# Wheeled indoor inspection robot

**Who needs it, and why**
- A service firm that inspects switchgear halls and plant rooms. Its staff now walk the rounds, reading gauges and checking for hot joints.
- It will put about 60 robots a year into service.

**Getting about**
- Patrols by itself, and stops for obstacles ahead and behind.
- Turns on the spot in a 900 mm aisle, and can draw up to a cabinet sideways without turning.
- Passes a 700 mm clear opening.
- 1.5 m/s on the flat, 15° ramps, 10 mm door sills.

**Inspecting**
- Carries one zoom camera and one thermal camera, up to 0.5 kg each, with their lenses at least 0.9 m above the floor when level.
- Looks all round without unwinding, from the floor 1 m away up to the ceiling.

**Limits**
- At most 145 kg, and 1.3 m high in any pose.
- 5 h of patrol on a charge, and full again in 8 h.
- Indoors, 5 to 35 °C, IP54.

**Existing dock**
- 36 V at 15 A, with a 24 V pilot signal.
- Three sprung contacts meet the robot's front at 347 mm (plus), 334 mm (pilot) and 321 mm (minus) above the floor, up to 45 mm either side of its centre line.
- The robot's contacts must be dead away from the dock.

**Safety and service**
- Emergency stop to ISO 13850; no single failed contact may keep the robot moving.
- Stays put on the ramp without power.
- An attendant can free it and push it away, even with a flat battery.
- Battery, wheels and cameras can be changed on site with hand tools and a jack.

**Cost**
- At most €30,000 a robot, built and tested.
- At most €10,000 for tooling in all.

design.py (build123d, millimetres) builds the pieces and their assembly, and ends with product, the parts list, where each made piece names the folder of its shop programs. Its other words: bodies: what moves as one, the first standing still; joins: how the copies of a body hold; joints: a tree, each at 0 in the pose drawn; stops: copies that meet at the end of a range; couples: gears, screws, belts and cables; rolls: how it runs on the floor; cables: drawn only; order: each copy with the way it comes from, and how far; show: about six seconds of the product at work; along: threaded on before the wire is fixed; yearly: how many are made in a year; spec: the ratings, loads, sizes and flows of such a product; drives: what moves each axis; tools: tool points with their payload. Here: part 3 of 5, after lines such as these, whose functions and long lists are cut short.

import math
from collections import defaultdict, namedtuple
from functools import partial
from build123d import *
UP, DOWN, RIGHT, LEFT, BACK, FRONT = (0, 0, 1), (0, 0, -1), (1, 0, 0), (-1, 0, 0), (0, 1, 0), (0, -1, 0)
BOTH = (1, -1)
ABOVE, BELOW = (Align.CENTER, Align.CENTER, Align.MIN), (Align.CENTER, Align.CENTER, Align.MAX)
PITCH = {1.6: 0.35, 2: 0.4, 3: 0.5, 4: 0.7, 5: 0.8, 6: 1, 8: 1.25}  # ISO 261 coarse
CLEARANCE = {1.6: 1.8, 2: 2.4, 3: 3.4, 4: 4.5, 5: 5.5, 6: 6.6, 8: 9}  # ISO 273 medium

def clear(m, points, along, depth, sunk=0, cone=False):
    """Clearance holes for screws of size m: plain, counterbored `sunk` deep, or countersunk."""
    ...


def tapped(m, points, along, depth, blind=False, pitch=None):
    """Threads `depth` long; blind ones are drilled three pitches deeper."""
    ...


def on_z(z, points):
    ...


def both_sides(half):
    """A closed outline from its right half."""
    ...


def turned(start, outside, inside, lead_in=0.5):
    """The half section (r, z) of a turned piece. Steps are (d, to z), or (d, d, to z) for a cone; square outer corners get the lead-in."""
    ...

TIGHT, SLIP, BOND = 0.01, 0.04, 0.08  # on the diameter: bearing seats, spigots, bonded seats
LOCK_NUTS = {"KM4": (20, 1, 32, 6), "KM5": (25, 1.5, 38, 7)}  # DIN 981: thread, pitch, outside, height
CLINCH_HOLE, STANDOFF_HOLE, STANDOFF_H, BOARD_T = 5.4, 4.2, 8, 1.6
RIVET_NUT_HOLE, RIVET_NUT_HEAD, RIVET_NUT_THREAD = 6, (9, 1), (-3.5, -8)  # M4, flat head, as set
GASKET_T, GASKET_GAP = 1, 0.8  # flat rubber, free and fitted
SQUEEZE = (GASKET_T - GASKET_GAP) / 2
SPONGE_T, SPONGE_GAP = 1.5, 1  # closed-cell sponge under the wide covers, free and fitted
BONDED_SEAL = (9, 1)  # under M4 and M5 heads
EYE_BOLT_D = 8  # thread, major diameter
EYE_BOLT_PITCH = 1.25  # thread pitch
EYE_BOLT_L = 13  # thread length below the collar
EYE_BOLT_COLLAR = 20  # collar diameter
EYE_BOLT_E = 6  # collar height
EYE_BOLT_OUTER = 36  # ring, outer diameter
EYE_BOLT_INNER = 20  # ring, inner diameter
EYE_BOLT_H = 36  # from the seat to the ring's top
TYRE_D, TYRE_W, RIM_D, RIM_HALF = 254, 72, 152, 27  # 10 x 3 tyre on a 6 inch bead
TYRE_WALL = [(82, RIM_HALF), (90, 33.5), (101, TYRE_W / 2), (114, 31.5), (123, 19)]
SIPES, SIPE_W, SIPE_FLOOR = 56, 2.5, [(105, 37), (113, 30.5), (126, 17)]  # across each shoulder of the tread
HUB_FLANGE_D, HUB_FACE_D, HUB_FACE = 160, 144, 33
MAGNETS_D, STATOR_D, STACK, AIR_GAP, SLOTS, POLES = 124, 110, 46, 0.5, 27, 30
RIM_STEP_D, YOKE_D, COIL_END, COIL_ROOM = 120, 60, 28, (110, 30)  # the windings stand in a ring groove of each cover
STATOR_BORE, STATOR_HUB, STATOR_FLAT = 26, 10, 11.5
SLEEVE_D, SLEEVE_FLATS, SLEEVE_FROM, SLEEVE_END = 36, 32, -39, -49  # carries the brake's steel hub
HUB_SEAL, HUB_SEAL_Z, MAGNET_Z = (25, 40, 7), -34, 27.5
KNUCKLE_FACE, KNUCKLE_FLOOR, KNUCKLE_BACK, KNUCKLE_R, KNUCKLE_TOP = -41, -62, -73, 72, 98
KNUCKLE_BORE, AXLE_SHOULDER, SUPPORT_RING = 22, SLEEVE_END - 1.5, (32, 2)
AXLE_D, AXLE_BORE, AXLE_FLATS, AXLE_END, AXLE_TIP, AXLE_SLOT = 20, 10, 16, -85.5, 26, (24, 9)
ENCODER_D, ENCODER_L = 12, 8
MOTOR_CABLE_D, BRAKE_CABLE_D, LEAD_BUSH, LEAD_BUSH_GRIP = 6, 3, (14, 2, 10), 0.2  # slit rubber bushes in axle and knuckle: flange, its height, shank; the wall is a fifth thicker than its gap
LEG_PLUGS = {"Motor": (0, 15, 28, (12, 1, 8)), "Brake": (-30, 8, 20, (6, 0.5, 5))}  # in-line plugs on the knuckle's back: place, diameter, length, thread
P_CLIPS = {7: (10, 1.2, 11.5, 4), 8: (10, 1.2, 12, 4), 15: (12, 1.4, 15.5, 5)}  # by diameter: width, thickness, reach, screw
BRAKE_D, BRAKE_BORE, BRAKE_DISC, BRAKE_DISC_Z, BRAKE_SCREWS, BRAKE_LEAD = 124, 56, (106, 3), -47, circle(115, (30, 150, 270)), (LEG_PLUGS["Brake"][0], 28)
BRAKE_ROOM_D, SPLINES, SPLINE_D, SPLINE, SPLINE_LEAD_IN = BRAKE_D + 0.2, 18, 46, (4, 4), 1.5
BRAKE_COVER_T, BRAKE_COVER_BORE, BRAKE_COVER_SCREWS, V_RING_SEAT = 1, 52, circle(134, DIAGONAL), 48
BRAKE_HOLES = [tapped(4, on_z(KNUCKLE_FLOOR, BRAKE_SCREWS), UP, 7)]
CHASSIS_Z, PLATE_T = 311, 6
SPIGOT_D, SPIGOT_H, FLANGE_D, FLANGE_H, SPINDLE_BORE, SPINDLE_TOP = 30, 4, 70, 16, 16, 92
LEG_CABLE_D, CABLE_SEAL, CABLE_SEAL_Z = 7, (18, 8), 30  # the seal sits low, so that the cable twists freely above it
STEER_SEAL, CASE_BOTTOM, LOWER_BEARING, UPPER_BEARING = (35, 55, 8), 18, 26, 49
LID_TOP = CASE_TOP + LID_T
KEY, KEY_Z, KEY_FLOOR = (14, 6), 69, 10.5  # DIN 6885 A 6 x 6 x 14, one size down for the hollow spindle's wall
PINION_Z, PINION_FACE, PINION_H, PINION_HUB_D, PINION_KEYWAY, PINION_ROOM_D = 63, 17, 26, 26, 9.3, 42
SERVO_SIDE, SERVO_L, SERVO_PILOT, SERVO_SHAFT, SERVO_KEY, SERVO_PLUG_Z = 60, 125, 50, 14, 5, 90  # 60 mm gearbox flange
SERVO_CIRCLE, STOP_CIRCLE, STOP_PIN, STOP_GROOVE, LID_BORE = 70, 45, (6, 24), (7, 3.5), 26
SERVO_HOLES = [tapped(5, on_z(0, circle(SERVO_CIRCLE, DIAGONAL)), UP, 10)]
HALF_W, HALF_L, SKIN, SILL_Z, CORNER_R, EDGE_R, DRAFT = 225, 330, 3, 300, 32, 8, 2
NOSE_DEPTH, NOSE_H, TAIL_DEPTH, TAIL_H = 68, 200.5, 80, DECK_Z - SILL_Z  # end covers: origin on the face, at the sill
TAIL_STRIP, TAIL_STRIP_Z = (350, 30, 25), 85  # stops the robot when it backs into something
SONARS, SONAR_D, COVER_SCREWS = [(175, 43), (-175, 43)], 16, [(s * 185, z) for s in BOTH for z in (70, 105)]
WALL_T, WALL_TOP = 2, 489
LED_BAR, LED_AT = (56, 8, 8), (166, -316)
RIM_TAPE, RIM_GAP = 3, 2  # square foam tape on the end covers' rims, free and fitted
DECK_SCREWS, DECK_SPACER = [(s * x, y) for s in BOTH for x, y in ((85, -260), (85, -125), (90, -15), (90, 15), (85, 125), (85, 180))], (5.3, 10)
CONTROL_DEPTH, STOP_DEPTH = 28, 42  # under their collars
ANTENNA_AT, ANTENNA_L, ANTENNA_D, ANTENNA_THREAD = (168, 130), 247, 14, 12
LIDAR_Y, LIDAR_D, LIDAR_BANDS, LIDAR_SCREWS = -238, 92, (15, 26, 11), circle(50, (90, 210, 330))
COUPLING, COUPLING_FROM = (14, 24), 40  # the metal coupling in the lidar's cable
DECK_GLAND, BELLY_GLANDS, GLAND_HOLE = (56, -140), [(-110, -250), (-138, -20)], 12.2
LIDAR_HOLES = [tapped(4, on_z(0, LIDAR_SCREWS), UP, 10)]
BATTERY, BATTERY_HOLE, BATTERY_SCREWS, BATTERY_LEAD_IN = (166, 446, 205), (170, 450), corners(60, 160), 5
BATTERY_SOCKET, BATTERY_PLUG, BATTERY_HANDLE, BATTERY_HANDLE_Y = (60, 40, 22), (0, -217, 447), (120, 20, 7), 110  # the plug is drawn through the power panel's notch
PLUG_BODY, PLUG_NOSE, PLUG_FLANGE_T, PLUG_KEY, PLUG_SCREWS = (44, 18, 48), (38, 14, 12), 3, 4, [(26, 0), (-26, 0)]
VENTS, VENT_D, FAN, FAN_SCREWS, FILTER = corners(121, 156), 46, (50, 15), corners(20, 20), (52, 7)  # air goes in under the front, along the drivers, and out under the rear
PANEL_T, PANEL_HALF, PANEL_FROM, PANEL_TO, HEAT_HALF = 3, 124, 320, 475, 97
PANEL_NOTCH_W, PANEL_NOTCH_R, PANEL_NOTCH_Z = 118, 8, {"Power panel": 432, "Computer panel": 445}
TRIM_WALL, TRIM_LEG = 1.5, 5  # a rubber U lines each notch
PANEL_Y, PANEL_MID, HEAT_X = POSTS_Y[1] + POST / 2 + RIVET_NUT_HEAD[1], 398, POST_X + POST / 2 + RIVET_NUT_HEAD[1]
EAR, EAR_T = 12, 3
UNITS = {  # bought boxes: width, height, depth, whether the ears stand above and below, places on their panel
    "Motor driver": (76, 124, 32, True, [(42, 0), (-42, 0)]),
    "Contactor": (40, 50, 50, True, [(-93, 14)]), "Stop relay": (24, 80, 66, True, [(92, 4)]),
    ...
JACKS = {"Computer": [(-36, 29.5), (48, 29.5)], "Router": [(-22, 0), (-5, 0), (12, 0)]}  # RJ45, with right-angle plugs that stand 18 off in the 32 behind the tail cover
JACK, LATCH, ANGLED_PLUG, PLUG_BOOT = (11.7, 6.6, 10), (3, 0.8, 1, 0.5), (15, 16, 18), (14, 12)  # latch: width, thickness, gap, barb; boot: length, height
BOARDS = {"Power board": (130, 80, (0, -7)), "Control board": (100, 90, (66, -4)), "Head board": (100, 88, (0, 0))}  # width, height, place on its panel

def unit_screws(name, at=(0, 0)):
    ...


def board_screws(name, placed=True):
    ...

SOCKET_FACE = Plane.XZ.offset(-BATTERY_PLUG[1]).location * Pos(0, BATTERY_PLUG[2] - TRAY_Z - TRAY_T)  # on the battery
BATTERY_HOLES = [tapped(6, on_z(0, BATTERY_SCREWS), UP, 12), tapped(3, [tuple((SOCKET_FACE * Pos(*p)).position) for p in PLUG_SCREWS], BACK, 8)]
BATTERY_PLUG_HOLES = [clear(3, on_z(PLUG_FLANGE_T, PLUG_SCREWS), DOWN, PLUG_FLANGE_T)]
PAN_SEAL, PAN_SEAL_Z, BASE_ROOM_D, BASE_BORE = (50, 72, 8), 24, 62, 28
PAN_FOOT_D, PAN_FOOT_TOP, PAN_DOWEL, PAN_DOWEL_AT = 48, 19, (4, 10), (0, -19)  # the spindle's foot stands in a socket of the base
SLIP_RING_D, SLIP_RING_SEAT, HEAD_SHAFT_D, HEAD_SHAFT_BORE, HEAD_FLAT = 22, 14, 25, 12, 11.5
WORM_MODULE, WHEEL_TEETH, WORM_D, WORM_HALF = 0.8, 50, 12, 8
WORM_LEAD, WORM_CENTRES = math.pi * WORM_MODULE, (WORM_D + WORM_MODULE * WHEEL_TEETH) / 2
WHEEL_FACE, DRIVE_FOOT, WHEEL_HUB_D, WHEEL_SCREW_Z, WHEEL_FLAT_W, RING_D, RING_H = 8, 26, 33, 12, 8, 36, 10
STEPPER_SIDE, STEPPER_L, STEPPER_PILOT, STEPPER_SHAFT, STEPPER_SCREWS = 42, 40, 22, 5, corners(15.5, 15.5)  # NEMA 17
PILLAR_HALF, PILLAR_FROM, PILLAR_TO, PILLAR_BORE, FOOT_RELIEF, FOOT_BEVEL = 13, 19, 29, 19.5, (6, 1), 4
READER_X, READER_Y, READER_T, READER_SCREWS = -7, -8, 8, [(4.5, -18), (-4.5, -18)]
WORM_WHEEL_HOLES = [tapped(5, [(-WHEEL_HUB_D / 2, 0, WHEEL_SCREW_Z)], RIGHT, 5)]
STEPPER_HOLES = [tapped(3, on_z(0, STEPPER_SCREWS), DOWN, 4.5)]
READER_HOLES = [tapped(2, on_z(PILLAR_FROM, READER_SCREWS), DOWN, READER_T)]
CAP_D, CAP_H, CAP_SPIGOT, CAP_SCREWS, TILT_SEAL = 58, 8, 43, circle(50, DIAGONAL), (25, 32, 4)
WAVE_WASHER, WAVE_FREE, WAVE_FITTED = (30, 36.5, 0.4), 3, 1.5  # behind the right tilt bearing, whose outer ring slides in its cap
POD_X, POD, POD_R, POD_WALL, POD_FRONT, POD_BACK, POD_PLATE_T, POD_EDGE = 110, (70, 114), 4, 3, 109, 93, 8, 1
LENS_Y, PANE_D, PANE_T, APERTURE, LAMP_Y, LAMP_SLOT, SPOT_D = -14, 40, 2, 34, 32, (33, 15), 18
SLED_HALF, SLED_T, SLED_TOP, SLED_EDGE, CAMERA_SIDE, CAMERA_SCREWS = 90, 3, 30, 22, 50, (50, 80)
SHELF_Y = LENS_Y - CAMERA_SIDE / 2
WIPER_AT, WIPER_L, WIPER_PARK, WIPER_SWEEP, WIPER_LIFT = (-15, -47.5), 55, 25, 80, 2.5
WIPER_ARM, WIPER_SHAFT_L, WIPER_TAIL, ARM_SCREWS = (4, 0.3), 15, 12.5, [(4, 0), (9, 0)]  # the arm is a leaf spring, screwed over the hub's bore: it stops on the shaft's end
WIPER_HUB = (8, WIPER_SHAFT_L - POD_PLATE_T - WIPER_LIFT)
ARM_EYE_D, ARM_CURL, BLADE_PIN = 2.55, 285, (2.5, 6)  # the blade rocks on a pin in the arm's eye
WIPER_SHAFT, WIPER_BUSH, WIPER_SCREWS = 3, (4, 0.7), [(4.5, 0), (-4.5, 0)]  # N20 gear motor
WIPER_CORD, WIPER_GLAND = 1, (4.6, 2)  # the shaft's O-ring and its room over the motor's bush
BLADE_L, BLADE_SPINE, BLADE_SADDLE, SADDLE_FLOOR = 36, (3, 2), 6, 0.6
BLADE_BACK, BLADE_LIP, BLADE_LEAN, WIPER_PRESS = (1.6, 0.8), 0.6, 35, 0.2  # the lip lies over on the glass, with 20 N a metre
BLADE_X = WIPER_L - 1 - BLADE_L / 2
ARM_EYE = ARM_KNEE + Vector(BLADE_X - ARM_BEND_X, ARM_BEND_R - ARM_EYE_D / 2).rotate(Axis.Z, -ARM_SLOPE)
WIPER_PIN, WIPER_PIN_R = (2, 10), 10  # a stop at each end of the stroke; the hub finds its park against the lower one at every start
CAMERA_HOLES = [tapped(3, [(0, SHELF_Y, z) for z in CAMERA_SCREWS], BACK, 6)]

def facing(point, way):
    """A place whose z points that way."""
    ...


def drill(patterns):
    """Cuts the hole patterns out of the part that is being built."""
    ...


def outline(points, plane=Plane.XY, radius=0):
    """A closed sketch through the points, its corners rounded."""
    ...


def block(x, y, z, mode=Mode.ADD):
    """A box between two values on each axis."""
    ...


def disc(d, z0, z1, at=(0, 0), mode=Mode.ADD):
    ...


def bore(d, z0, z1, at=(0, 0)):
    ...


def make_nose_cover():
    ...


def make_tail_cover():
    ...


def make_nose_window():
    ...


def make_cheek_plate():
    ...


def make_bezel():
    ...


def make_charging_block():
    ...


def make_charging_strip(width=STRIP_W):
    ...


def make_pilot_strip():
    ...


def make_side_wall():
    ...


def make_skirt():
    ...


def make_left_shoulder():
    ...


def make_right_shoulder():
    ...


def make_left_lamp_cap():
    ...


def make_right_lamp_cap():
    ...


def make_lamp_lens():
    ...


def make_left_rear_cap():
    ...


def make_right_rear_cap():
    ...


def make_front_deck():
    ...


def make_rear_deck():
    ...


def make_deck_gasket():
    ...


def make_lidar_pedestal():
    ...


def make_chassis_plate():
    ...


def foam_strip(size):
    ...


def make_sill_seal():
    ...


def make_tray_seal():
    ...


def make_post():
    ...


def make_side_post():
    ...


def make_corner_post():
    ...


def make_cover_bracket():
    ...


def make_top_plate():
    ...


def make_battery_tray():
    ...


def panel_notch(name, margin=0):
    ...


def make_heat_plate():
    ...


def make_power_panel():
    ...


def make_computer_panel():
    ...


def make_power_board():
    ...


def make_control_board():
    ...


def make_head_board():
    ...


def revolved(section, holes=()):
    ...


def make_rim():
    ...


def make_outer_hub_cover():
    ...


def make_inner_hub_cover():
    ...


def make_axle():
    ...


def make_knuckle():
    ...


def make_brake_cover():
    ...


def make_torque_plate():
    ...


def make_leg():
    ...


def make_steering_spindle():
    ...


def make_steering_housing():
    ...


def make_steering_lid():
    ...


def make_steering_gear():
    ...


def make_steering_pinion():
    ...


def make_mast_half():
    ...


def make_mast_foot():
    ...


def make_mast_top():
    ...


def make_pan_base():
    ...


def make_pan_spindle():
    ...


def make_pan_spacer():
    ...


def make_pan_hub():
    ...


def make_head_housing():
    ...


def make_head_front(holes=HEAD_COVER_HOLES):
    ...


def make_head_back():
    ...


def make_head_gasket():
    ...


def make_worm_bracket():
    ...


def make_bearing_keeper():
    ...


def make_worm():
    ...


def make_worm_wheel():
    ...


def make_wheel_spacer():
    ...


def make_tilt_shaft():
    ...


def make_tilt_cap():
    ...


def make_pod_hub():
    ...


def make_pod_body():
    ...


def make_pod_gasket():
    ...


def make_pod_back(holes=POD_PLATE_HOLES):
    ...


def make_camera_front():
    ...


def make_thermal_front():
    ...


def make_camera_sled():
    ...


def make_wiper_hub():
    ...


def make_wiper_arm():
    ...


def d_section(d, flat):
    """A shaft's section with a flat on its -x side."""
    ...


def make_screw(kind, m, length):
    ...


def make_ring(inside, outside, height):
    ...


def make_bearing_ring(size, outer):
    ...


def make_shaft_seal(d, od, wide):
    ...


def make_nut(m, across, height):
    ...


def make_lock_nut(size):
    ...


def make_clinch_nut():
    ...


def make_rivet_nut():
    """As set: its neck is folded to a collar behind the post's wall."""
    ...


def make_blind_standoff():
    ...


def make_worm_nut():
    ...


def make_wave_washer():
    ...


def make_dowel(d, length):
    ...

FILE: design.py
def make_stop_pin():
    d, length = STOP_PIN
    with BuildPart() as pin:
        disc(d, 0.2 * d, length)
        fillet(pin.edges().sort_by(Axis.Z)[-1], 0.08 * d)
        Cone(d / 2 - 0.2 * d * math.tan(math.radians(15)), d / 2, 0.2 * d, align=ABOVE)
    return pin.part


def make_key():
    with BuildPart() as key:
        with BuildSketch():
            SlotOverall(*KEY)
        extrude(amount=KEY[1])
        chamfer(key.edges().filter_by(Plane.XY), 0.3)
    return key.part


def make_grommet(wall, cable):
    r = GLAND_HOLE / 2
    return revolved([(cable / 2, -2), (r + 1, -2), (r + 1, 0), (r, 0), (r, wall), (r + 3, wall), (r + 2, wall + 2), (cable / 2, wall + 2)])


def make_nose_tape():
    return foam_strip((RIM_TAPE, RIM_TAPE, WALL_TOP - SILL_Z))


def make_tail_tape():
    with BuildPart() as tape:
        inner = HALF_W - RIM_TAPE
        extrude(outline(both_sides([(HALF_W, TAIL_H), (HALF_W, 0), (inner, 0), (inner, TAIL_H - RIM_TAPE)]), Plane.XZ), -RIM_TAPE)
    return tape.part


def make_tail_strip():
    with BuildPart() as strip:
        Box(*TAIL_STRIP, align=ABOVE)
        fillet(strip.edges().filter_by(Axis.X).group_by(Axis.Z)[-1], 8)
    return strip.part


def make_cable_seal():
    return make_ring(LEG_CABLE_D, CABLE_SEAL[0] + 1.6, CABLE_SEAL[1])  # squeezed in the bore


def make_cable_bush():
    return revolved(turned(-6, [(SPINDLE_BORE + 0.6, 0), (SPINDLE_BORE + 6, 4)], [(LEG_CABLE_D + 1, 2), (LEG_CABLE_D + 1, LEG_CABLE_D + 5, 4)]))


def make_cable_clip(d=LEG_CABLE_D):
    (wide, t, reach, m), r = P_CLIPS[d], d / 2
    with BuildPart() as clip:
        with BuildSketch(Plane.XZ):
            with Locations((reach, 0)):
                Rectangle(reach + wide / 2, 2 * t, align=(Align.MAX, Align.MIN))
            with Locations((reach, r + t)):
                Circle(r + t)
                Circle(r, mode=Mode.SUBTRACT)
        extrude(amount=wide / 2, both=True)
        bore(CLEARANCE[m], 0, 2 * t)
    return clip.part


def make_inline_plug(kind):
    _, d, long, (m, _, threaded) = LEG_PLUGS[kind]
    return revolved(turned(0, [(d, long), (m, long + threaded)], [(0, long + threaded)]))


def make_inline_socket(kind):
    _, d, long, (m, _, threaded) = LEG_PLUGS[kind]
    return revolved(turned(0, [(d, long - threaded), (0.8 * d, 0.6 * d, long)], [(m, threaded + 2), (0, long)]))


def make_v_ring():
    r, high = V_RING_SEAT / 2, -HUB_FACE - KNUCKLE_FACE - BRAKE_COVER_T + 0.2  # it is stretched onto its seat, and its lip is bent by the brake cover
    return revolved([(r - 1, 0), (r + 5, 0), (r + 5, 3.5), (r + 1.8, 4.2), (r + 5.5, high - 0.6), (r + 5, high), (r, 4.8), (r - 1, 4.8)])


def make_eye_bolt_bolt():
    wire = (EYE_BOLT_OUTER - EYE_BOLT_INNER) / 2
    middle = EYE_BOLT_H - EYE_BOLT_OUTER / 2
    with BuildPart() as bolt:
        Cylinder(EYE_BOLT_D / 2, EYE_BOLT_L, align=(Align.CENTER, Align.CENTER, Align.MAX))
        chamfer(bolt.faces().sort_by(Axis.Z)[0].edges(), EYE_BOLT_PITCH * 0.6)
        # the collar rises as a cone into the ring
        Cylinder(EYE_BOLT_COLLAR / 2, 0.45 * EYE_BOLT_E, align=(Align.CENTER, Align.CENTER, Align.MIN))
        with Locations((0, 0, 0.45 * EYE_BOLT_E)):
            Cone(0.49 * EYE_BOLT_COLLAR, 0.28 * wire, 0.55 * EYE_BOLT_E, align=(Align.CENTER, Align.CENTER, Align.MIN))
        with Locations(Location((0, 0, middle), (90, 0, 0))):
            Torus(EYE_BOLT_OUTER / 2 - wire / 2, wire / 2)
    return bolt.part


def make_fan():
    side, deep = FAN
    with BuildPart() as fan:  # the rotor is drawn with the frame
        with BuildSketch():
            RectangleRounded(side, side, 4)
            Circle(VENT_D / 2, mode=Mode.SUBTRACT)
            Circle(side / 4)
        extrude(amount=deep)
        with PolarLocations(0.36 * side, 3):
            Box(side / 4, 3, 2, align=ABOVE)
        with Locations((0, 0, deep / 2 + 1)), PolarLocations(0.33 * side, 7):
            Box(side / 5, 12, 1, rotation=(45, 0, 0))
        drill([clear(4, on_z(0, FAN_SCREWS), UP, deep)])
    return fan.part


def make_air_filter():
    side, deep = FILTER
    with BuildPart() as grille:
        with BuildSketch():
            RectangleRounded(side, side, 4)
        extrude(amount=deep)
        with GridLocations(0, 5, 1, 6):  # the mat shows between the louvres
            Box(VENT_D - 4, 3.5, 2, align=ABOVE, mode=Mode.SUBTRACT)
        drill([clear(4, on_z(0, [(u, v) for u, v in FAN_SCREWS if u != v]), UP, deep)])
    return grille.part


def make_angled_plug():
    (wide, high, deep), (tab, t, gap, barb) = JACK, LATCH
    back = -high / 2 - gap - t
    with BuildPart() as rj45:
        Box(*ANGLED_PLUG, align=ABOVE)
        chamfer(rj45.edges().group_by(Axis.Z)[-1], 1.5)
        with Locations(facing((0, 0, PLUG_BOOT[1]), BACK)):
            Cylinder(4, PLUG_BOOT[0], align=ABOVE)
        Box(wide, high, deep, align=BELOW)
        latch = [(0, -deep), (0, 1 - deep), (back + t, 1 - deep), (back + t, -0.5), (back, -0.5), (back, -2), (back - barb, -2), (back, -4), (back, -deep)]
        extrude(outline(latch, Plane.YZ), tab / 2, both=True)
    return rj45.part


def make_lead_bush(cable):
    flange, high, shank = LEAD_BUSH
    return revolved(turned(-high, [(flange, 0), (AXLE_BORE + LEAD_BUSH_GRIP * (AXLE_BORE - cable), shank)], [(cable, shank)]))  # squeezed in its bore, it seals and grips the cable


def make_tyre():
    with BuildPart() as sipes:
        extrude(outline([*SIPE_FLOOR, (TYRE_D / 2, SIPE_FLOOR[0][1])], Plane.XZ), SIPE_W / 2, both=True)
        mirror(about=Plane.XY)
    with BuildPart() as tyre:
        with BuildSketch(Plane.XZ):
            with BuildLine():
                Spline(*TYRE_WALL, (TYRE_D / 2, 0), *[(r, -z) for r, z in TYRE_WALL[::-1]])
                Polyline((TYRE_WALL[0][0], -RIM_HALF), (RIM_D / 2, -RIM_HALF), (RIM_D / 2, RIM_HALF), TYRE_WALL[0])
            make_face()
        revolve()
        with PolarLocations(0, SIPES, 180 / SIPES):
            add(sipes.part, mode=Mode.SUBTRACT)
    return tyre.part


def make_magnet_ring():
    with BuildPart() as ring:
        with BuildSketch():
            Circle((MAGNETS_D - BOND) / 2)
            Circle(STATOR_D / 2 + AIR_GAP, mode=Mode.SUBTRACT)
            with PolarLocations(STATOR_D / 2 + AIR_GAP, POLES):
                Rectangle(6, 1, mode=Mode.SUBTRACT)
        extrude(amount=STACK / 2, both=True)
    return ring.part


def make_hub_stator():
    with BuildPart() as stator:
        with BuildSketch():
            Circle(STATOR_D / 2)
            Circle(YOKE_D / 2, mode=Mode.SUBTRACT)
            with PolarLocations(STATOR_D / 2, SLOTS, 180 / SLOTS):
                Rectangle(6, 2, mode=Mode.SUBTRACT)
        extrude(amount=STACK / 2, both=True)
        disc(YOKE_D, -STATOR_HUB, STATOR_HUB)
        extrude(Rot(0, 0, 90) * d_section(STATOR_BORE, STATOR_FLAT + 0.02), STATOR_HUB, both=True, mode=Mode.SUBTRACT)
        block((-AXLE_SLOT[1] / 2, AXLE_SLOT[1] / 2), (0, YOKE_D / 2 - 1), (-4, STATOR_HUB), Mode.SUBTRACT)
    return stator.part


def make_end_winding():
    with BuildPart() as windings:
        with BuildSketch():
            Circle(YOKE_D / 2 + 6)
            Circle(YOKE_D / 2 + 2, mode=Mode.SUBTRACT)
            with PolarLocations(YOKE_D / 2 + 12, SLOTS):
                Rectangle(16, 7)
        extrude(amount=COIL_END - STACK / 2)
    return windings.part


def make_hall_board():
    with BuildPart() as board:
        revolve(outline([(40, 0), (52, 0), (52, 1), (40, 1)], Plane.XZ), revolution_arc=70)
    return board.part


def make_brake_body():
    with BuildPart() as body:
        disc(BRAKE_D, KNUCKLE_FLOOR, KNUCKLE_FACE - 1)
        bore(BRAKE_BORE, KNUCKLE_FLOOR, KNUCKLE_FACE)
        bore(BRAKE_DISC[0] + 2, BRAKE_DISC_Z - 0.1, BRAKE_DISC_Z + BRAKE_DISC[1] + 0.1)
        drill(BRAKE_HOLES)
    return body.part


def splined(play=0):
    with BuildSketch() as section:
        Circle((SPLINE_D + play) / 2)
        with PolarLocations(SPLINE_D / 2, SPLINES):
            Rectangle(SPLINE[0] + play, SPLINE[1] + play)
    return section.sketch


def make_brake_disc():
    with BuildPart() as rotor:
        disc(BRAKE_DISC[0], 0, BRAKE_DISC[1])
        extrude(splined(0.1), BRAKE_DISC[1], mode=Mode.SUBTRACT)
    return rotor.part


def make_brake_hub():
    with BuildPart() as tooth:  # pointed, so that it finds the disc
        Box(*SPLINE, SLEEVE_FROM - SLEEVE_END, align=ABOVE)
        chamfer(tooth.edges().group_by(Axis.Z)[0], SPLINE_LEAD_IN)
    with BuildPart() as hub:
        disc(SPLINE_D, 0, SLEEVE_FROM - SLEEVE_END)
        chamfer(hub.edges().sort_by(Axis.Z)[0], 0.5)
        with PolarLocations(SPLINE_D / 2, SPLINES):
            add(tooth.part)
        with BuildSketch():
            Circle((SLEEVE_D + BOND) / 2)
            Rectangle(2 * SLEEVE_D, SLEEVE_FLATS + BOND, mode=Mode.INTERSECT)
        extrude(amount=SLEEVE_FROM - SLEEVE_END, mode=Mode.SUBTRACT)
    return hub.part


def make_steering_servo():
    with BuildPart() as servo:
        for z0, z1 in ((0, 12), (52, SERVO_L - 16)):  # gearbox flange, motor
            with BuildSketch(Plane.XY.offset(z0)):
                RectangleRounded(SERVO_SIDE, SERVO_SIDE, 4)
            extrude(amount=z1 - z0)
        disc(SERVO_SIDE - 2, 0, SERVO_L)
        disc(SERVO_PILOT - SLIP, -3, 0)
        bore(SERVO_SHAFT + 0.06, -3, 10)
        drill(SERVO_HOLES)
    return servo.part


def make_servo_shaft():
    end = PINION_Z - LID_TOP
    with BuildPart() as shaft:
        disc(SERVO_SHAFT - 0.02, end, 10)
        block((0, PINION_KEYWAY - 0.3), (-SERVO_KEY / 2, SERVO_KEY / 2), (end + 2, end + 24))
    return shaft.part


def make_limit_switch():
    with BuildPart() as switch:
        add(make_nut(6, 13, 4))
        disc(8, -4, 22)
    return switch.part


def make_edge_trim(name):
    with BuildPart() as trim:
        extrude(Plane.XY.offset(-TRIM_WALL) * panel_notch(name, TRIM_LEG), PANEL_T + 2 * TRIM_WALL)
        extrude(panel_notch(name, TRIM_LEG), PANEL_T, mode=Mode.SUBTRACT)
        extrude(panel_notch(name), PANEL_T)
        extrude(panel_notch(name, -TRIM_WALL), PANEL_T + TRIM_WALL, both=True, mode=Mode.SUBTRACT)
        split(bisect_by=Plane.XZ.offset(PANEL_MID - PANEL_TO))
    return trim.part


def plug_nose(play=0):
    """Two cut corners key the battery's plug."""
    with BuildSketch() as section:
        Rectangle(PLUG_NOSE[0] + play, PLUG_NOSE[1] + play)
        chamfer(section.vertices().group_by(Axis.Y)[0], PLUG_KEY)
    return section.sketch


def make_battery_plug():
    wide, high, long = PLUG_BODY
    with BuildPart() as connector:
        for across, to in ((BATTERY_SOCKET[0], PLUG_FLANGE_T), (wide, long)):
            with BuildSketch():
                RectangleRounded(across, high, 3)
            extrude(amount=to)
        extrude(plug_nose(), -PLUG_NOSE[2])
        chamfer(connector.edges().group_by(Axis.Z)[0], 1)
        drill(BATTERY_PLUG_HOLES)
    return connector.part


def make_battery():
    with BuildPart() as battery:
        with BuildSketch():
            RectangleRounded(*BATTERY[:2], 6)
        extrude(amount=BATTERY[2])
        chamfer(battery.edges().group_by(Axis.Z)[-1], BATTERY_LEAD_IN)
        with Locations((0, BATTERY_PLUG[1] + BATTERY_SOCKET[1] / 2, BATTERY[2])):
            Box(*BATTERY_SOCKET, align=ABOVE)  # two load poles, a charge pole, two for the switch and three for CAN
        extrude(SOCKET_FACE * plug_nose(0.4), PLUG_NOSE[2] + 0.5, BACK, mode=Mode.SUBTRACT)
        span, wide, high = BATTERY_HANDLE
        with Locations(*[(0, s * BATTERY_HANDLE_Y, BATTERY[2]) for s in BOTH]):  # pull-out strap handles
            Box(span, wide, high, align=ABOVE)
            Box(span - 2 * wide, wide, high - 3, align=ABOVE, mode=Mode.SUBTRACT)
        drill(BATTERY_HOLES)
    return battery.part


def make_unit(name):
    w, h, deep, upright, _ = UNITS[name]
    with BuildPart() as unit:
        Box(w, h, deep, align=ABOVE)
        chamfer(unit.edges().group_by(Axis.Z)[-1], 1.5)
        Box(*((min(w, 30), h + 2 * EAR) if upright else (w + 2 * EAR, min(h, 30))), EAR_T, align=ABOVE)
        if w * h > 4000:  # cooling fins
            with Locations((0, 0, deep)):
                with GridLocations(8, 0, int(w / 8) - 1, 1):
                    Box(4, h - 24, 8, mode=Mode.SUBTRACT)
        (wide, high, sunk), (tab, t, gap, barb) = JACK, LATCH
        for u, v in JACKS.get(name, ()):
            back = v - high / 2 - gap - t - 0.05
            block((u - wide / 2 - 0.05, u + wide / 2 + 0.05), (back, v + high / 2 + 0.05), (deep - sunk, deep), Mode.SUBTRACT)
            block((u - tab, u + tab), (back - barb, v), (deep - sunk, deep - 1.95), Mode.SUBTRACT)
        drill([clear(4, on_z(EAR_T, unit_screws(name)), DOWN, EAR_T)])
    return unit.part


def make_sonar():
    return revolved(turned(-24, [(SONAR_D, 0), (20, 2)], [(0, 1.5), (13, 2)]))


def make_antenna():
    d = ANTENNA_D
    return revolved(turned(-10, [(ANTENNA_THREAD, 0), (d + 3, 6), (d - 1, 52), (d + 1, 72), (d, ANTENNA_L - 18), (d + 2, ANTENNA_L)], [(0, ANTENNA_L)], 1))


def make_stop_button():
    with BuildPart() as button:
        revolve(outline(turned(-STOP_DEPTH, [(20, -14), (22, 0), (29.5, 11), (18, 20)], [(0, 20)]), Plane.XZ))
    return button.part


def make_stop_mushroom():
    with BuildPart() as head:
        disc(40, 20, 36)
        fillet(head.edges().group_by(Axis.Z)[-1], 9)
    return head.part


def make_power_button():
    return revolved(turned(-CONTROL_DEPTH, [(16, 0), (19, 2), (12, 3)], [(0, 3)]))


def make_key_switch():
    with BuildPart() as switch:
        add(revolved(turned(-CONTROL_DEPTH, [(22, 0), (28, 3), (16, 6)], [(0, 6)])))
        block((-1, 1), (-4, 4), (-8, 6), Mode.SUBTRACT)  # the keyway; the key stays with the attendant
    return switch.part


def make_service_socket():
    return revolved(turned(-CONTROL_DEPTH, [(22, 0), (28, 3), (25, 12)], [(0, 12)], 1))


def make_led_bar():
    with BuildPart() as bar:
        Box(*LED_BAR, align=BELOW)
    return bar.part


def make_lidar_base():
    with BuildPart() as base:
        disc(LIDAR_D, 0, LIDAR_BANDS[0])
        chamfer(base.edges().filter_by(GeomType.CIRCLE), 1)
        with Locations(facing((2 - LIDAR_D / 2, 0, LIDAR_BANDS[0] / 2), LEFT)):
            Cylinder(6, 22, align=ABOVE)  # M12 plug
        drill(LIDAR_HOLES)
    return base.part


def make_lidar_cap():
    with BuildPart() as cap:
        disc(LIDAR_D - 2, 0, LIDAR_BANDS[2])
        fillet(cap.edges().group_by(Axis.Z)[-1], 6)
    return cap.part


def make_lidar_coupling():
    d, long = COUPLING
    return revolved(turned(0, [(d - 4, d - 2, 5), (d, long - 5), (d - 2, d - 4, long)], [(0, long)]))  # both halves are drawn as one


def make_slip_ring():
    return revolved(turned(-22, [(SLIP_RING_D - SLIP, SLIP_RING_SEAT)], [(0, 4), (8.1, SLIP_RING_SEAT)]))


def make_stepper():
    with BuildPart() as motor:
        Box(STEPPER_SIDE, STEPPER_SIDE, STEPPER_L, align=BELOW)
        chamfer(motor.edges().filter_by(Axis.Z), 4)
        disc(STEPPER_PILOT, 0, 2)
        bore(STEPPER_SHAFT + 0.06, -8, 2)
        drill(STEPPER_HOLES)
    return motor.part


def make_d_shaft(d, flat, start, flat_from, end):
    with BuildPart() as shaft:
        disc(d, start, flat_from)
        extrude(Plane.XY.offset(flat_from) * d_section(d, flat), end - flat_from)
    return shaft.part


def make_encoder_reader():
    with BuildPart() as reader:
        block((READER_X, PILLAR_HALF), (-STEPPER_SIDE / 2, READER_Y), (PILLAR_FROM - READER_T, PILLAR_FROM))
        with Locations(facing((WORM_CENTRES, 0, 0), FRONT)):
            Cylinder(RING_D / 2 + 0.3, STEPPER_SIDE, align=ABOVE, mode=Mode.SUBTRACT)
        drill(READER_HOLES)
    return reader.part


def make_camera(rear, lens_d, lens_l):
    with BuildPart() as camera:
        block((-CAMERA_SIDE / 2, CAMERA_SIDE / 2), (SHELF_Y, SHELF_Y + CAMERA_SIDE), (rear, POD_FRONT - lens_l))
        chamfer(camera.edges().filter_by(Axis.Z), 3)
        disc(lens_d, rear, POD_FRONT - 1, (0, LENS_Y))
        bore(lens_d - 8, POD_FRONT - 3, POD_FRONT, (0, LENS_Y))
        drill(CAMERA_HOLES)
    return camera.part


def make_flood_lamp():
    with BuildPart() as lamp:
        Box(LAMP_SLOT[0] + 6, LAMP_SLOT[1] + 6, 14, align=BELOW)
        with BuildSketch():
            SlotOverall(LAMP_SLOT[0] - 0.3, LAMP_SLOT[1] - 0.3)
        extrude(amount=POD_PLATE_T - 0.5)
        with Locations((8, 0, POD_PLATE_T - 0.5), (-8, 0, POD_PLATE_T - 0.5)):
            Cone(2, 6, 3, align=BELOW, mode=Mode.SUBTRACT)
    return lamp.part


def make_spot_lamp():
    return revolved(turned(-14, [(SPOT_D + 5, 0), (SPOT_D - 0.3, POD_PLATE_T - 0.5)], [(0, 4), (5, 13, POD_PLATE_T - 0.5)]))


def make_wiper_motor():
    with BuildPart() as motor:
        Box(12, 10, 26, align=BELOW)
        disc(WIPER_BUSH[0], 0, WIPER_BUSH[1])
        bore(WIPER_SHAFT + 0.06, -5, WIPER_BUSH[1])
        drill([tapped(1.6, on_z(0, WIPER_SCREWS), DOWN, 3)])
    return motor.part


def make_wiper_seal():
    with BuildPart() as ring:
        Torus((WIPER_SHAFT + WIPER_CORD) / 2, WIPER_CORD / 2)
    return ring.part


def make_blade_holder():
    (pin, wide), high = BLADE_PIN, WIPER_HUB[1] + ARM_EYE.Y
    with BuildPart() as holder:
        with Locations((BLADE_X, 0)):
            Box(BLADE_L, *BLADE_SPINE, align=ABOVE)
        with BuildSketch(Plane.XZ):
            with Locations((ARM_EYE.X, high)):
                Rectangle(BLADE_SADDLE, high, align=(Align.CENTER, Align.MAX))
                RectangleRounded(BLADE_SADDLE, 2 * high, high - 0.5)
                Circle(pin / 2, mode=Mode.SUBTRACT)
        extrude(amount=wide / 2, both=True)
        with Locations((ARM_EYE.X, 0, SADDLE_FLOOR)):  # room for the arm's eye, and for the arm over the spine
            Box(ARM_EYE_D + 1.4, WIPER_ARM[0] + 0.1, 2 * high, align=ABOVE, mode=Mode.SUBTRACT)
        with Locations((ARM_EYE.X, 0, BLADE_SPINE[1])):
            Box(BLADE_SADDLE, WIPER_ARM[0] + 0.1, 2 * high, align=ABOVE, mode=Mode.SUBTRACT)
    return holder.part


def make_wiper_blade():
    (wide, high), lean = BLADE_BACK, math.radians(BLADE_LEAN)
    lip = (WIPER_LIFT + WIPER_PRESS - high / 2 - BLADE_LIP / 2 * math.sin(lean)) / math.cos(lean)
    with BuildPart() as blade:
        with BuildSketch(Plane.YZ.offset(BLADE_X)):
            with Locations((0, -high / 2)):
                Rectangle(wide, high)
                Rectangle(BLADE_LIP, lip, BLADE_LEAN, align=(Align.CENTER, Align.MAX))
        extrude(amount=BLADE_L / 2, both=True)
    return blade.part


def make_vent():
    with BuildPart() as vent:
        add(make_nut(6, 11, 2))
        disc(8, -5, 2.5)
    return vent.part


# ---------------------------------------------------------------- list of pieces
PIECES, MAKERS = {}, {}
WHITE, BLUE, DARK, BLACK = "#eceef3 paint", "#4670b4 paint", "#2b2c35 paint", "#17181a paint"
ALU, SHEET_ALU, MILD, ALLOY = "aluminium 6061-T6", "aluminium 5052-H32", "mild steel S235", "alloy steel 42CrMo4"


def thread(d, z0, z1, pitch=None, male=False):
    return [{"male": male, "d": d, "pitch": pitch or PITCH[d], "from": [0, 0, z0], "to": [0, 0, z1]}]


def threads_of(patterns):
    return [{"male": False, "d": h.screw, "pitch": h.pitch, "from": list(p), "to": list(Vector(p) + Vector(h.along) * h.thread)} for h in patterns if h.thread for p in h.points]


def made(material, finish, *makers):
    for maker in makers:
        folder = maker.__name__.removeprefix("make_")
        name = folder.replace("_", " ").capitalize()
        PIECES[name], MAKERS[name] = {"folder": folder, "material": material, "finish": finish}, maker


def bought(name, maker, sold_as, material=None, finish=None, grams=None, threads=None):
    entry = {"bought": sold_as, "material": material, "finish": finish, "grams": grams, "threads": threads}
    PIECES[name], MAKERS[name] = {k: v for k, v in entry.items() if v}, maker


made("ABS", WHITE, make_nose_cover, make_tail_cover)
made("acrylic", "#23232e plastic", make_nose_window)
made("acrylic", "#9c2430 plastic", make_lamp_lens)
made("PA12", BLUE, make_left_lamp_cap, make_right_lamp_cap, make_left_rear_cap, make_right_rear_cap)
made("PA12", "#3a3a44 paint", make_bezel)
made("acetal (POM)", "#dcdce0 plastic", make_charging_block)
made("copper", "nickel", make_charging_strip, make_pilot_strip)

made(SHEET_ALU, BLUE, make_left_shoulder, make_right_shoulder, make_skirt)
made(SHEET_ALU, WHITE, make_cheek_plate, make_side_wall, make_mast_half, make_mast_foot, make_mast_top)
made(SHEET_ALU, DARK, make_front_deck, make_rear_deck)
made(SHEET_ALU, "aluminium", make_heat_plate, make_power_panel, make_computer_panel, make_camera_sled)
made(MILD, BLACK, make_chassis_plate, make_post, make_side_post, make_cover_bracket, make_top_plate, make_battery_tray)
made(MILD, "zinc steel", make_leg)
made("stainless steel 304", "stainless steel", make_brake_cover)
made("structural steel S355", "blackened steel", make_bearing_keeper)
made(ALU, "#202325 paint", make_rim, make_outer_hub_cover, make_inner_hub_cover, make_knuckle, make_lidar_pedestal, make_steering_housing, make_steering_lid)
made(ALU, WHITE, make_pan_base, make_head_housing, make_head_front, make_head_back, make_tilt_cap, make_pod_hub, make_pod_back, make_camera_front, make_thermal_front)
made(ALU, "aluminium", make_corner_post, make_pan_hub, make_worm_bracket, make_wiper_hub)
made("aluminium 6063-T6", WHITE, make_pod_body)
made(ALLOY, "blackened steel", make_axle, make_torque_plate, make_steering_spindle, make_steering_gear, make_steering_pinion)
made(ALLOY, "steel", make_worm)
made("stainless steel 303", "stainless steel", make_pan_spindle, make_pan_spacer, make_wheel_spacer, make_tilt_shaft)
made("stainless spring steel 301", "stainless steel", make_wiper_arm)
PIECES["Wiper arm"]["flexible"] = True
made("rubber EPDM", "grey rubber", make_pod_gasket)
made("foam", "grey rubber", make_head_gasket, make_deck_gasket)
made("foam", "black rubber", make_sill_seal, make_tray_seal)
made("FR4", "green", make_power_board, make_control_board, make_head_board)

for size, grams in (("6004", 0), ("6005", 0), ("6805", 0), ("608", 0), ("7006", 58)):
    for ring in ("outer", "inner"):
        bought(f"Bearing {size} {ring} ring", partial(make_bearing_ring, size, ring == "outer"), "angular contact ball bearing 7006, 30 x 55 x 13" if grams else f"BEARING {size}",
               "bearing steel", "ground steel", grams)
for name, size, grams in (("Hub seal", HUB_SEAL, 12), ("Steering seal", STEER_SEAL, 20), ("Pan seal", PAN_SEAL, 32)):
    bought(name, partial(make_shaft_seal, *size), "rotary shaft seal {} x {} x {}, type A, nbr".format(*size), "rubber NBR", "black rubber", grams)
bought("Tilt seal", partial(make_shaft_seal, *TILT_SEAL), "springless lip seal G {} x {} x {}, nbr".format(*TILT_SEAL), "rubber NBR", "black rubber", 2)
for size, (m, fine, _, high) in LOCK_NUTS.items():
    bought(f"Lock nut {size}", partial(make_lock_nut, size), f"self-locking slotted lock nut {size}, M{m} x {fine}", "steel", "blackened steel", m, thread(m, 0, high, fine))
for m, fine, across in ((12, 1, 17), (16, 1, 20), (22, 1.5, 27)):
    bought(f"Panel nut M{m}", partial(make_nut, m, across, 4), f"panel nut M{m} x {fine}", "brass", "nickel", 5, thread(m, 0, 4, fine))
    bought(f"Sealing washer M{m}", partial(make_ring, m, across, GASKET_T), f"flat sealing washer {m} x {across} x {GASKET_T}, EPDM", "rubber EPDM", "black rubber", 0.2)
for m in (4, 5):
    bought(f"Bonded seal M{m}", partial(make_ring, m + 0.1, *BONDED_SEAL), "self-centring bonded seal M{}, {} x {}, steel with a nitrile lip".format(m, *BONDED_SEAL), "steel", "zinc steel", 0.3)
bought("Wave washer", make_wave_washer, "wave spring washer {} x {} x {}, free height {}, 100 N at {}".format(*WAVE_WASHER, WAVE_FREE, WAVE_FITTED), "spring steel", "blackened steel", 1.1)
PIECES["Wave washer"]["flexible"] = True
bought("Worm nut", make_worm_nut, "ISO7040 M8")
bought("Worm wheel", make_worm_wheel, f"hobbed throated worm wheel, module {WORM_MODULE}, {WHEEL_TEETH} teeth, for a one-start right-hand worm of {WORM_D} pitch diameter, CuSn12, bore {HEAD_SHAFT_D} H7",
       "phosphor bronze", "bronze", 100, threads_of(WORM_WHEEL_HOLES))
bought("Rivet nut", make_rivet_nut, "knurled steel rivet nut M4 x 11, flat head, for sheet to 3", "steel", "zinc steel", 1.4, thread(4, *RIVET_NUT_THREAD))
PIECES["Rivet nut"]["set"] = True
bought("Clinch nut", make_clinch_nut, "CLINCH M4")
bought("Standoff", partial(make_ring, 3, STANDOFF_HOLE, STANDOFF_H), "STANDOFF M3x8")
bought("Blind standoff", make_blind_standoff, "blind self-clinching standoff M3 x 8", "steel", "zinc steel", 0.7, thread(3, STANDOFF_H, STANDOFF_H / 2))
for name, size in (("Lid dowel", (4, 16)), ("Pan dowel", PAN_DOWEL), ("Wiper stop", WIPER_PIN), ("Blade pin", BLADE_PIN)):
    bought(name, partial(make_dowel, *size), "ISO2338 {}x{}".format(*size))
bought("Stop pin", make_stop_pin, "hardened dowel pin 6 m6 x 24, steel, ISO 8734", "hardened steel, 60 HRC", "ground steel", 5.33)
bought("Gear key", make_key, "parallel key DIN6885 A 6 x 6 x 14, steel C45", "steel C45", "bright steel", 3.59)
HUB_STATOR = f"wound stator {STATOR_D} x {STACK} for a frameless outer-rotor hub motor, 36 V 350 W, 12 N m, with Hall board"
bought("Hub stator", make_hub_stator, HUB_STATOR, "laminated silicon steel", "steel", 2350)
bought("End winding", make_end_winding, HUB_STATOR, "copper", "copper", 120)
bought("Hall board", make_hall_board, HUB_STATOR, "FR4", "green", 3)
bought("Magnet ring", make_magnet_ring, f"hub motor rotor ring {MAGNETS_D} x {STACK}, {POLES} neodymium magnets on back iron", "steel", "nickel", 800)
bought("Tyre", make_tyre, "solid rubber tyre 10 x 3, 254 x 72, 6 inch bead, 120 kg", "rubber", "black rubber", 2100)
bought("Wheel encoder", partial(make_ring, 0, ENCODER_D - BOND, ENCODER_L), "on-axis magnetic encoder cartridge 12 x 8, 4096 counts, 5 V", "PBT", "black plastic", 2)
bought("Encoder magnet", partial(revolved, turned(0, [(6, 3)], [(0, 3)], 0.3)), "diametrically magnetised disc magnet 6 x 3, N35H", "neodymium", "nickel", 0.63)
BRAKE = "slim spring-applied brake 24 N m, 24 V 21.5 W, 124 x 20"
bought("Brake body", make_brake_body, BRAKE, "steel", "zinc steel", 1330, threads_of(BRAKE_HOLES))
bought("Brake disc", make_brake_disc, BRAKE, "steel", "dark grey", 80)
bought("Brake hub", make_brake_hub, "hardened splined hub of the 124 brake, bore 36 with flats", "steel C45", "blackened steel", 66)
bought("V-ring", make_v_ring, "V-ring seal VA-50, nbr", "rubber NBR", "black rubber", 4.5)
bought("Support ring", partial(make_ring, KNUCKLE_BORE + SLIP, *SUPPORT_RING), "support ring DIN988 S {} x {} x {}, hardened".format(KNUCKLE_BORE, *SUPPORT_RING), "steel", "blackened steel", 6.6)
bought("Lifting eye", make_eye_bolt_bolt, "eye bolt DIN580 M8, 140 kg, steel C15E, zinc-plated", "forged steel C15E", "zinc steel", 47, thread(EYE_BOLT_D, -EYE_BOLT_L, 0, male=True))
bought("Deck spacer", partial(make_ring, *DECK_SPACER, SPONGE_GAP), "ISO7089 M5")
bought("Fan", make_fan, "axial fan 50 x 50 x 15, 12 V 1.4 W, 21 m3/h", "PBT", "black plastic", 31)
bought("Air filter", make_air_filter, "louvred fan filter 52 x 52 with mat and gasket, IP54", "PA6", "black plastic", 12)
bought("Angled plug", make_angled_plug, "right-angle RJ45 plug", "PC", "grey plastic", 6)
for name, d, grams in (("Cable clip", LEG_CABLE_D, 0.7), ("Motor plug clip", LEG_PLUGS["Motor"][1], 1.5), ("Brake plug clip", LEG_PLUGS["Brake"][1], 0.8)):
    bought(name, partial(make_cable_clip, d), f"nylon loop clip for {d} mm, {P_CLIPS[d][0]} wide, M{P_CLIPS[d][3]}", "PA6", "black plastic", grams)
LEG_SOCKETS = {"Motor": "Leg socket", "Brake": "Brake socket"}
for kind, poles, grams in (("Motor", "3 poles 30 A and 10 poles 2 A", 9), ("Brake", "2 poles 2 A", 2)):
    _, d, long, (m, fine, threaded) = LEG_PLUGS[kind]
    sold_as = f"half of a waterproof in-line connector {d} mm, {poles}"
    bought(f"{kind} plug", partial(make_inline_plug, kind), f"male {sold_as}", "PA6", "black plastic", grams, thread(m, long, long + threaded, fine, True))
    bought(LEG_SOCKETS[kind], partial(make_inline_socket, kind), f"female {sold_as}", "PA6", "black plastic", grams, thread(m, 0, threaded + 2, fine))
SERVO = "servo motor 36 V 100 W with multi-turn absolute encoder and planetary gearbox 40:1, 60 mm flange"
bought("Steering servo", make_steering_servo, SERVO, "steel", "black paint", 1750, threads_of(SERVO_HOLES))
bought("Servo shaft", make_servo_shaft, SERVO, "steel", "ground steel", 50)
bought("Limit switch", make_limit_switch, "inductive proximity switch M8 x 1, 24 V, 2 mm", "brass", "nickel", 10, thread(8, 0, -4, 1, True))
bought("Battery", make_battery, "lithium iron phosphate battery 36 V 75 Ah, 100 A, with 125 A fuse, protection board, thermistors, shunt, CAN, charge pole and remote output switch",
       "steel", "#30507a paint", 25000, threads_of(BATTERY_HOLES))
bought("Battery plug", make_battery_plug, "keyed battery plug 2 + 1 + 5 with cable clamp: 2 poles 100 A, 1 pole 25 A, 5 poles 2 A", "PA6", "black plastic", 65)
for name, grams in zip(PANEL_NOTCH_Z, (6, 5)):
    bought(f"{name} trim", partial(make_edge_trim, name), f"rubber edge trim for {PANEL_T} mm sheet, cut to the {name.lower()}'s notch", "rubber EPDM", "black rubber", grams)
for name, sold_as, material, finish, grams in (
        ("Motor driver", "two-channel servo driver 36 V, 2 x 15 A, 30 A peak, CAN, 24 V logic supply, two-channel safe torque off, chopper output", "aluminium", "dark grey paint", 430),
        ("Contactor", "DC contactor 48 V 150 A, coil 24 V, with mirror contact", "PBT", "black plastic", 350),
        ("Stop relay", "two-channel safety relay 24 V, 4 NO 6 A, for four-wire contact strips, monitored reset with feedback loop", "PA6", "yellow plastic", 160),
        ("Main fuse", "fuse holder with 100 A main fuse and a 15 A branch fuse, 58 V", "PA6", "black plastic", 90),
        ("Charge fuse", "fuse holder with 20 A fuse, 58 V", "PA6", "black plastic", 20),
        ("Charge relay", "relay 48 V 40 A, coil 24 V with diode, mirror contact", "PBT", "black plastic", 45),
        ("Computer", "fanless computer 12 V 25 W", "aluminium", "aluminium", 800),
        ("Router", "5.8 GHz radio with Ethernet switch, 12 V 6 W", "steel", "dark grey paint", 220),
        ("Converter 24 V", "DC converter 36 V to 24 V 10 A", "aluminium", "aluminium", 560),
        ("Converter 12 V", "DC converter 36 V to 12 V 10 A", "aluminium", "aluminium", 560),
        ("Precharger", "precharge unit 36 V, 22 ohm 25 W, with a 24 V coil output that closes at 95 %", "aluminium", "dark grey paint", 90),
        ("Fuse block", "two-rail blade fuse block 32 V with minus bar: 7.5 A; 4, 2, 2 and 1 A", "PA6", "black plastic", 70),
        ("Nose socket", "latching plug and socket, 2 poles 58 V 30 A and a pilot pole", "PA6", "black plastic", 35),
        ("Brake resistor", "aluminium-housed braking resistor 4 ohm 200 W, IP65", "aluminium", "aluminium", 480),
        ("Inertial unit", "inertial measuring unit, USB, 5 V", "aluminium", "#d06018 paint", 50)):
    bought(name, partial(make_unit, name), sold_as, material, finish, grams)
bought("Sonar", make_sonar, "ultrasonic distance sensor M16, 5 V", "PBT", "black plastic", 12, thread(SONAR_D, 0, -24, 1, True))
bought("Antenna", make_antenna, "rod antenna 5.8 GHz, bulkhead M12", "glass fibre", "#c4c4c6 plastic", 70, thread(ANTENNA_THREAD, 0, -10, 1, True))
STOP_BUTTON = "one-piece emergency stop switch, 22 mm bush, 40 mm mushroom, 3 NC 10 A"
bought("Stop button", make_stop_button, STOP_BUTTON, "PA6", "yellow plastic", 40, thread(22, 0, -14, 1.5, True))
bought("Stop mushroom", make_stop_mushroom, STOP_BUTTON, "PA6", "red plastic", 14)
for name, sold_as in (("Power button", "latching push switch 16 mm, 36 V 2 A"), ("Reset button", "momentary push switch 16 mm, 24 V 2 A")):
    bought(name, make_power_button, sold_as, "stainless steel", "stainless steel", 15, thread(16, 0, -CONTROL_DEPTH, 1, True))
bought("Release key switch", make_key_switch, "spring-return key switch 22 mm, 2 NO and 1 NC, 24 V 2 A, IP65", "stainless steel", "stainless steel", 45, thread(22, 0, -CONTROL_DEPTH, 1.5, True))
bought("Service socket", make_service_socket, "touch-proof charging socket M22 with cap, 2 poles 58 V 20 A, and 2 NC that the plug opens, IP67", "PA6", "black plastic", 24,
       thread(22, 0, -CONTROL_DEPTH, 1.5, True))
bought("LED bar", make_led_bar, "LED light bar 24 V 1 W", "PC", "white plastic", 6)
bought("Deck grommet", partial(make_grommet, SKIN, 3), "rubber grommet for a 12 mm hole, 3 mm cable", "rubber", "black rubber", 1)
for name, maker, grams in (("Nose tape", make_nose_tape, 0.3), ("Tail tape", make_tail_tape, 1.1)):
    bought(name, maker, f"self-adhesive closed-cell foam tape {RIM_TAPE} x {RIM_TAPE}, cut to the {name.split()[0].lower()}'s rim", "foam", "grey rubber", grams)
bought("Tail strip", make_tail_strip, "four-wire safety contact strip {} x {} x {}, self-adhesive, acts within 5 mm and gives 15 more, IP65".format(*TAIL_STRIP), "rubber EPDM", "black rubber", 170)
bought("Cable seal", make_cable_seal, "slit rubber sealing insert for an 18 mm bore, 7 mm cable", "rubber", "black rubber", 3)
bought("Cable bush", make_cable_bush, "slit push-in rubber bush for a 16 mm bore, 8 mm hole", "rubber", "black rubber", 2.5)
for name, d in (("Axle bush", MOTOR_CABLE_D), ("Brake bush", BRAKE_CABLE_D)):
    bought(name, partial(make_lead_bush, d), f"slit rubber sealing bush for a {AXLE_BORE} mm bore, {d} mm cable", "rubber EPDM", "black rubber", 1)
bought("Belly grommet", partial(make_grommet, PLATE_T, 6), "rubber grommet for a 12 mm hole, 6 mm cable", "rubber", "black rubber", 1)
LIDAR = "16-line lidar, 12 V 9 W, Ethernet"
bought("Lidar base", make_lidar_base, LIDAR, "aluminium", "#a9adb8 paint", 300, threads_of(LIDAR_HOLES))
bought("Lidar window", partial(make_ring, 0, LIDAR_D - 2, LIDAR_BANDS[1]), LIDAR, "PC", "#1b222c plastic", 350)
bought("Lidar cap", make_lidar_cap, LIDAR, "aluminium", "#a9adb8 paint", 120)
bought("Lidar coupling", make_lidar_coupling, "in-line screw coupling of the lidar's cable, 8 poles, IP67", "brass", "nickel", 16)
SLIP_RING = "capsule slip ring 22 mm, 18 ways, 2 A, Ethernet"
bought("Slip ring", make_slip_ring, SLIP_RING, "aluminium", "black plastic", 30)
bought("Slip ring rotor", partial(make_ring, 0, 8, 16), SLIP_RING, "PBT", "black plastic", 5)
STEPPER = "NEMA 17 stepper motor, 42 x 40, D shaft 5 x 24 with a flat of 20, 0.45 N m, 1.5 A"
bought("Stepper", make_stepper, STEPPER, "steel", "black paint", 280, threads_of(STEPPER_HOLES))
bought("Stepper shaft", partial(make_d_shaft, STEPPER_SHAFT - 0.02, 2, -8, 4, 24), STEPPER, "stainless steel", "ground steel", 4)
bought("Encoder ring", partial(make_ring, HEAD_SHAFT_D + SLIP, RING_D, RING_H), "magnetic encoder ring 36, bore 25, absolute 17 bit", "steel", "black", 38)
bought("Encoder reader", make_encoder_reader, "magnetic encoder reader, SSI, 5 V", "zinc", "zinc", 8, threads_of(READER_HOLES))
bought("Zoom camera", partial(make_camera, 24, 40, 6), "1080p block camera, 30 x zoom, 12 V 5 W", "aluminium", "black paint", 290, threads_of(CAMERA_HOLES))
bought("Thermal camera", partial(make_camera, 40, 36, 22), "thermal camera core 640 x 512, 12 V 3 W", "aluminium", "black paint", 210, threads_of(CAMERA_HOLES))
bought("Camera pane", partial(make_ring, 0, PANE_D, PANE_T), "coated glass window 40 x 2", "glass", "#30343a plastic", 6)
bought("Thermal pane", partial(make_ring, 0, PANE_D, PANE_T), "germanium window 40 x 2", "germanium", "#2c2c36 plastic", 13)
bought("Flood lamp", make_flood_lamp, "twin LED flood lamp 12 V 3 W", "aluminium", "#8a8c90 plastic", 25)
bought("Spot lamp", make_spot_lamp, "LED spot lamp 12 V 1 W", "aluminium", "#9a9ca4 plastic", 14)
WIPER_MOTOR = "N20 gear motor 12 V, 298:1, 0.1 N m, long shaft 3 x 15 with a flat of 7, two-channel encoder 3.3 V"
bought("Wiper motor", make_wiper_motor, WIPER_MOTOR, "steel", "brass", 11, threads_of([tapped(1.6, on_z(0, WIPER_SCREWS), DOWN, 3)]))
bought("Wiper shaft", partial(make_d_shaft, WIPER_SHAFT - 0.02, 1, -5, POD_PLATE_T, WIPER_SHAFT_L), WIPER_MOTOR, "steel", "ground steel", 1)
bought("Wiper O-ring", make_wiper_seal, f"ORING {WIPER_SHAFT}x{WIPER_CORD}", "rubber NBR", "black rubber")
WIPER_BLADE = f"camera wiper blade {BLADE_L} long, rubber with a {BLADE_LIP} lip on a holder for a {BLADE_PIN[0]} pin"
bought("Blade holder", make_blade_holder, WIPER_BLADE, "PA6", "grey plastic", 0.3)
bought("Wiper blade", make_wiper_blade, WIPER_BLADE, "rubber EPDM", "grey rubber", 0.1)
bought("Vent", make_vent, "breather vent M8 x 1, IP67", "PA6", "#c8c8cc plastic", 1, thread(8, 0, -5, 1, True))

# ---------------------------------------------------------------- places, in the order of assembly
PLACES, BODIES, JOINS, JOINTS, STOPS, COUPLES, DRIVES = defaultdict(list), defaultdict(list, chassis=[]), [], [], [], [], []
SCREW_STANDARDS = {"Cap": "ISO4762", "Button": "ISO7380", "Countersunk": "ISO10642", "Set": "ISO4026"}
SCREW_FINISHES = {"": "stainless steel", "white ": WHITE, "blue ": BLUE, "black ": "blackened steel"}
HERE, ABOUT, OVER = Location(), Rot(0, 0, 180), Rot(180, 0, 0)


def up(z):
    return Pos(0, 0, z)


def spot(frame, point):
    return [round(v, 4) for v in (frame * Pos(*point)).position]


def way(frame, vector):
    return tuple(round(b - a, 7) for a, b in zip(frame.position, (frame * Pos(*vector)).position))


class Group:
    """A sub-assembly. Places and ways are given in its frame."""

    def __init__(self, name, frame=HERE, body="chassis"):
        self.name, self.frame, self.body, self.steps = name, frame, body, []

    def copy(self, piece, place, body=None):
        PLACES[piece].append(self.frame * place)
        BODIES[body or self.body].append(name := f"{piece}-{len(PLACES[piece])}")
        return name

    def step(self, names, come, travel):
        if not self.steps or all("group" in s for s in self.steps):
            move = {}
        elif isinstance(come, list):
            move = {"path": [way(self.frame, leg) for leg in come]}
        else:
            move = {"from": way(self.frame, come), "travel": travel}
        self.steps.append({"put": names, **move})

    def put(self, piece, places=HERE, come=UP, travel=60, body=None, **joins):
        names = [self.copy(piece, p, body) for p in (places if isinstance(places, list) else [places])]
        JOINS.extend([name, other, how] for name in names for how, other in joins.items())
        self.step(names, come, travel)
        return names if isinstance(places, list) else names[0]

    def unit(self, parts, come=UP, travel=60):
        names = [self.copy(*part) for part in parts]
        self.step(names, come, travel)
        return names

    def bearing(self, size, place, come, housing, shaft_body):
        outer, inner = self.unit([(f"Bearing {size} outer ring", place), (f"Bearing {size} inner ring", place, shaft_body)], come)
        JOINS.append([outer, housing, "press"])
        return inner

    def screws(self, kind, length, holes, on=HERE, body=None, colour="", sunk=0, brought=None):
        size = f"M{holes.screw}x{length}"
        name = f"{colour}{kind.lower()} screw ".capitalize() + size
        bought(name, partial(make_screw, kind, holes.screw, length), f"{SCREW_STANDARDS[kind]} {size}", finish=SCREW_FINISHES[colour])
        along = Vector(holes.along)
        travel = length + holes.sunk + sunk + 2
        come = [way(on, -along * (travel + length)), brought] if brought else way(on, -along)
        self.put(name, [on * facing(Vector(p) + along * (holes.sunk + sunk), -along) for p in holes.points], come, travel, body)

    def sealed_screws(self, kind, length, holes, on=HERE, colour=""):
        """Screws with a bonded seal under each head."""
        out = -Vector(holes.along)
        self.put(f"Bonded seal M{holes.screw}", [on * facing(Vector(p) - out * holes.sunk, out) for p in holes.points], way(on, out), holes.sunk + 5)
        self.screws(kind, length, holes, on, colour=colour, sunk=-BONDED_SEAL[1])

    def fit(self, group, come=UP, travel=100):
        self.steps.append({"group": group.name, "steps": group.steps})
        self.step(["@" + group.name], come, travel)

    def through_wall(self, parts, m, face, wall=SKIN):
        """A unit with a threaded bush: sealing washer outside, nut inside."""
        self.put(f"Sealing washer M{m}", face * up(-SQUEEZE), way(face, UP))
        self.unit([(part, face * up(GASKET_GAP)) for part in parts], way(face, UP))
        self.put(f"Panel nut M{m}", face * up(-wall) * OVER, way(face, DOWN), 100)

    def boxes(self, names, on, screw_length):
        for name in names:
            for at in UNITS[name][4]:
                unit = self.put(name, on * Pos(*at), way(on, UP), 200)
                self.screws("Cap", screw_length, clear(4, on_z(EAR_T, unit_screws(name, at)), DOWN, EAR_T), on)
                if name in JACKS:
                    self.put("Angled plug", [on * Pos(*at) * Pos(*p, UNITS[name][2]) for p in JACKS[name]], way(on, UP), snap=unit)

    def board(self, name, sheet, standoff="Standoff"):
        self.put(standoff, [Pos(*p) for p in board_screws(name)], DOWN, press=sheet)
        self.put(name, Pos(*BOARDS[name][2], STANDOFF_H))
        self.screws("Button", 5, clear(3, on_z(STANDOFF_H + BOARD_T, board_screws(name)), DOWN, BOARD_T))


def pressed(shaft, *rings):
    JOINS.extend([ring, shaft, "press"] for ring in rings)


def hinge(name, on, moves, frame, span=None):
    JOINTS.append({"name": name, "type": "hinge", "on": on, "moves": moves, "at": spot(frame, (0, 0, 0)), "axis": way(frame, UP), **({"range": span} if span else {})})


def drive(joint, by, rated, peak, speed, **more):
    DRIVES.append({"joint": joint, "by": by, "rated": rated, "peak": peak, "speed": speed, **more})
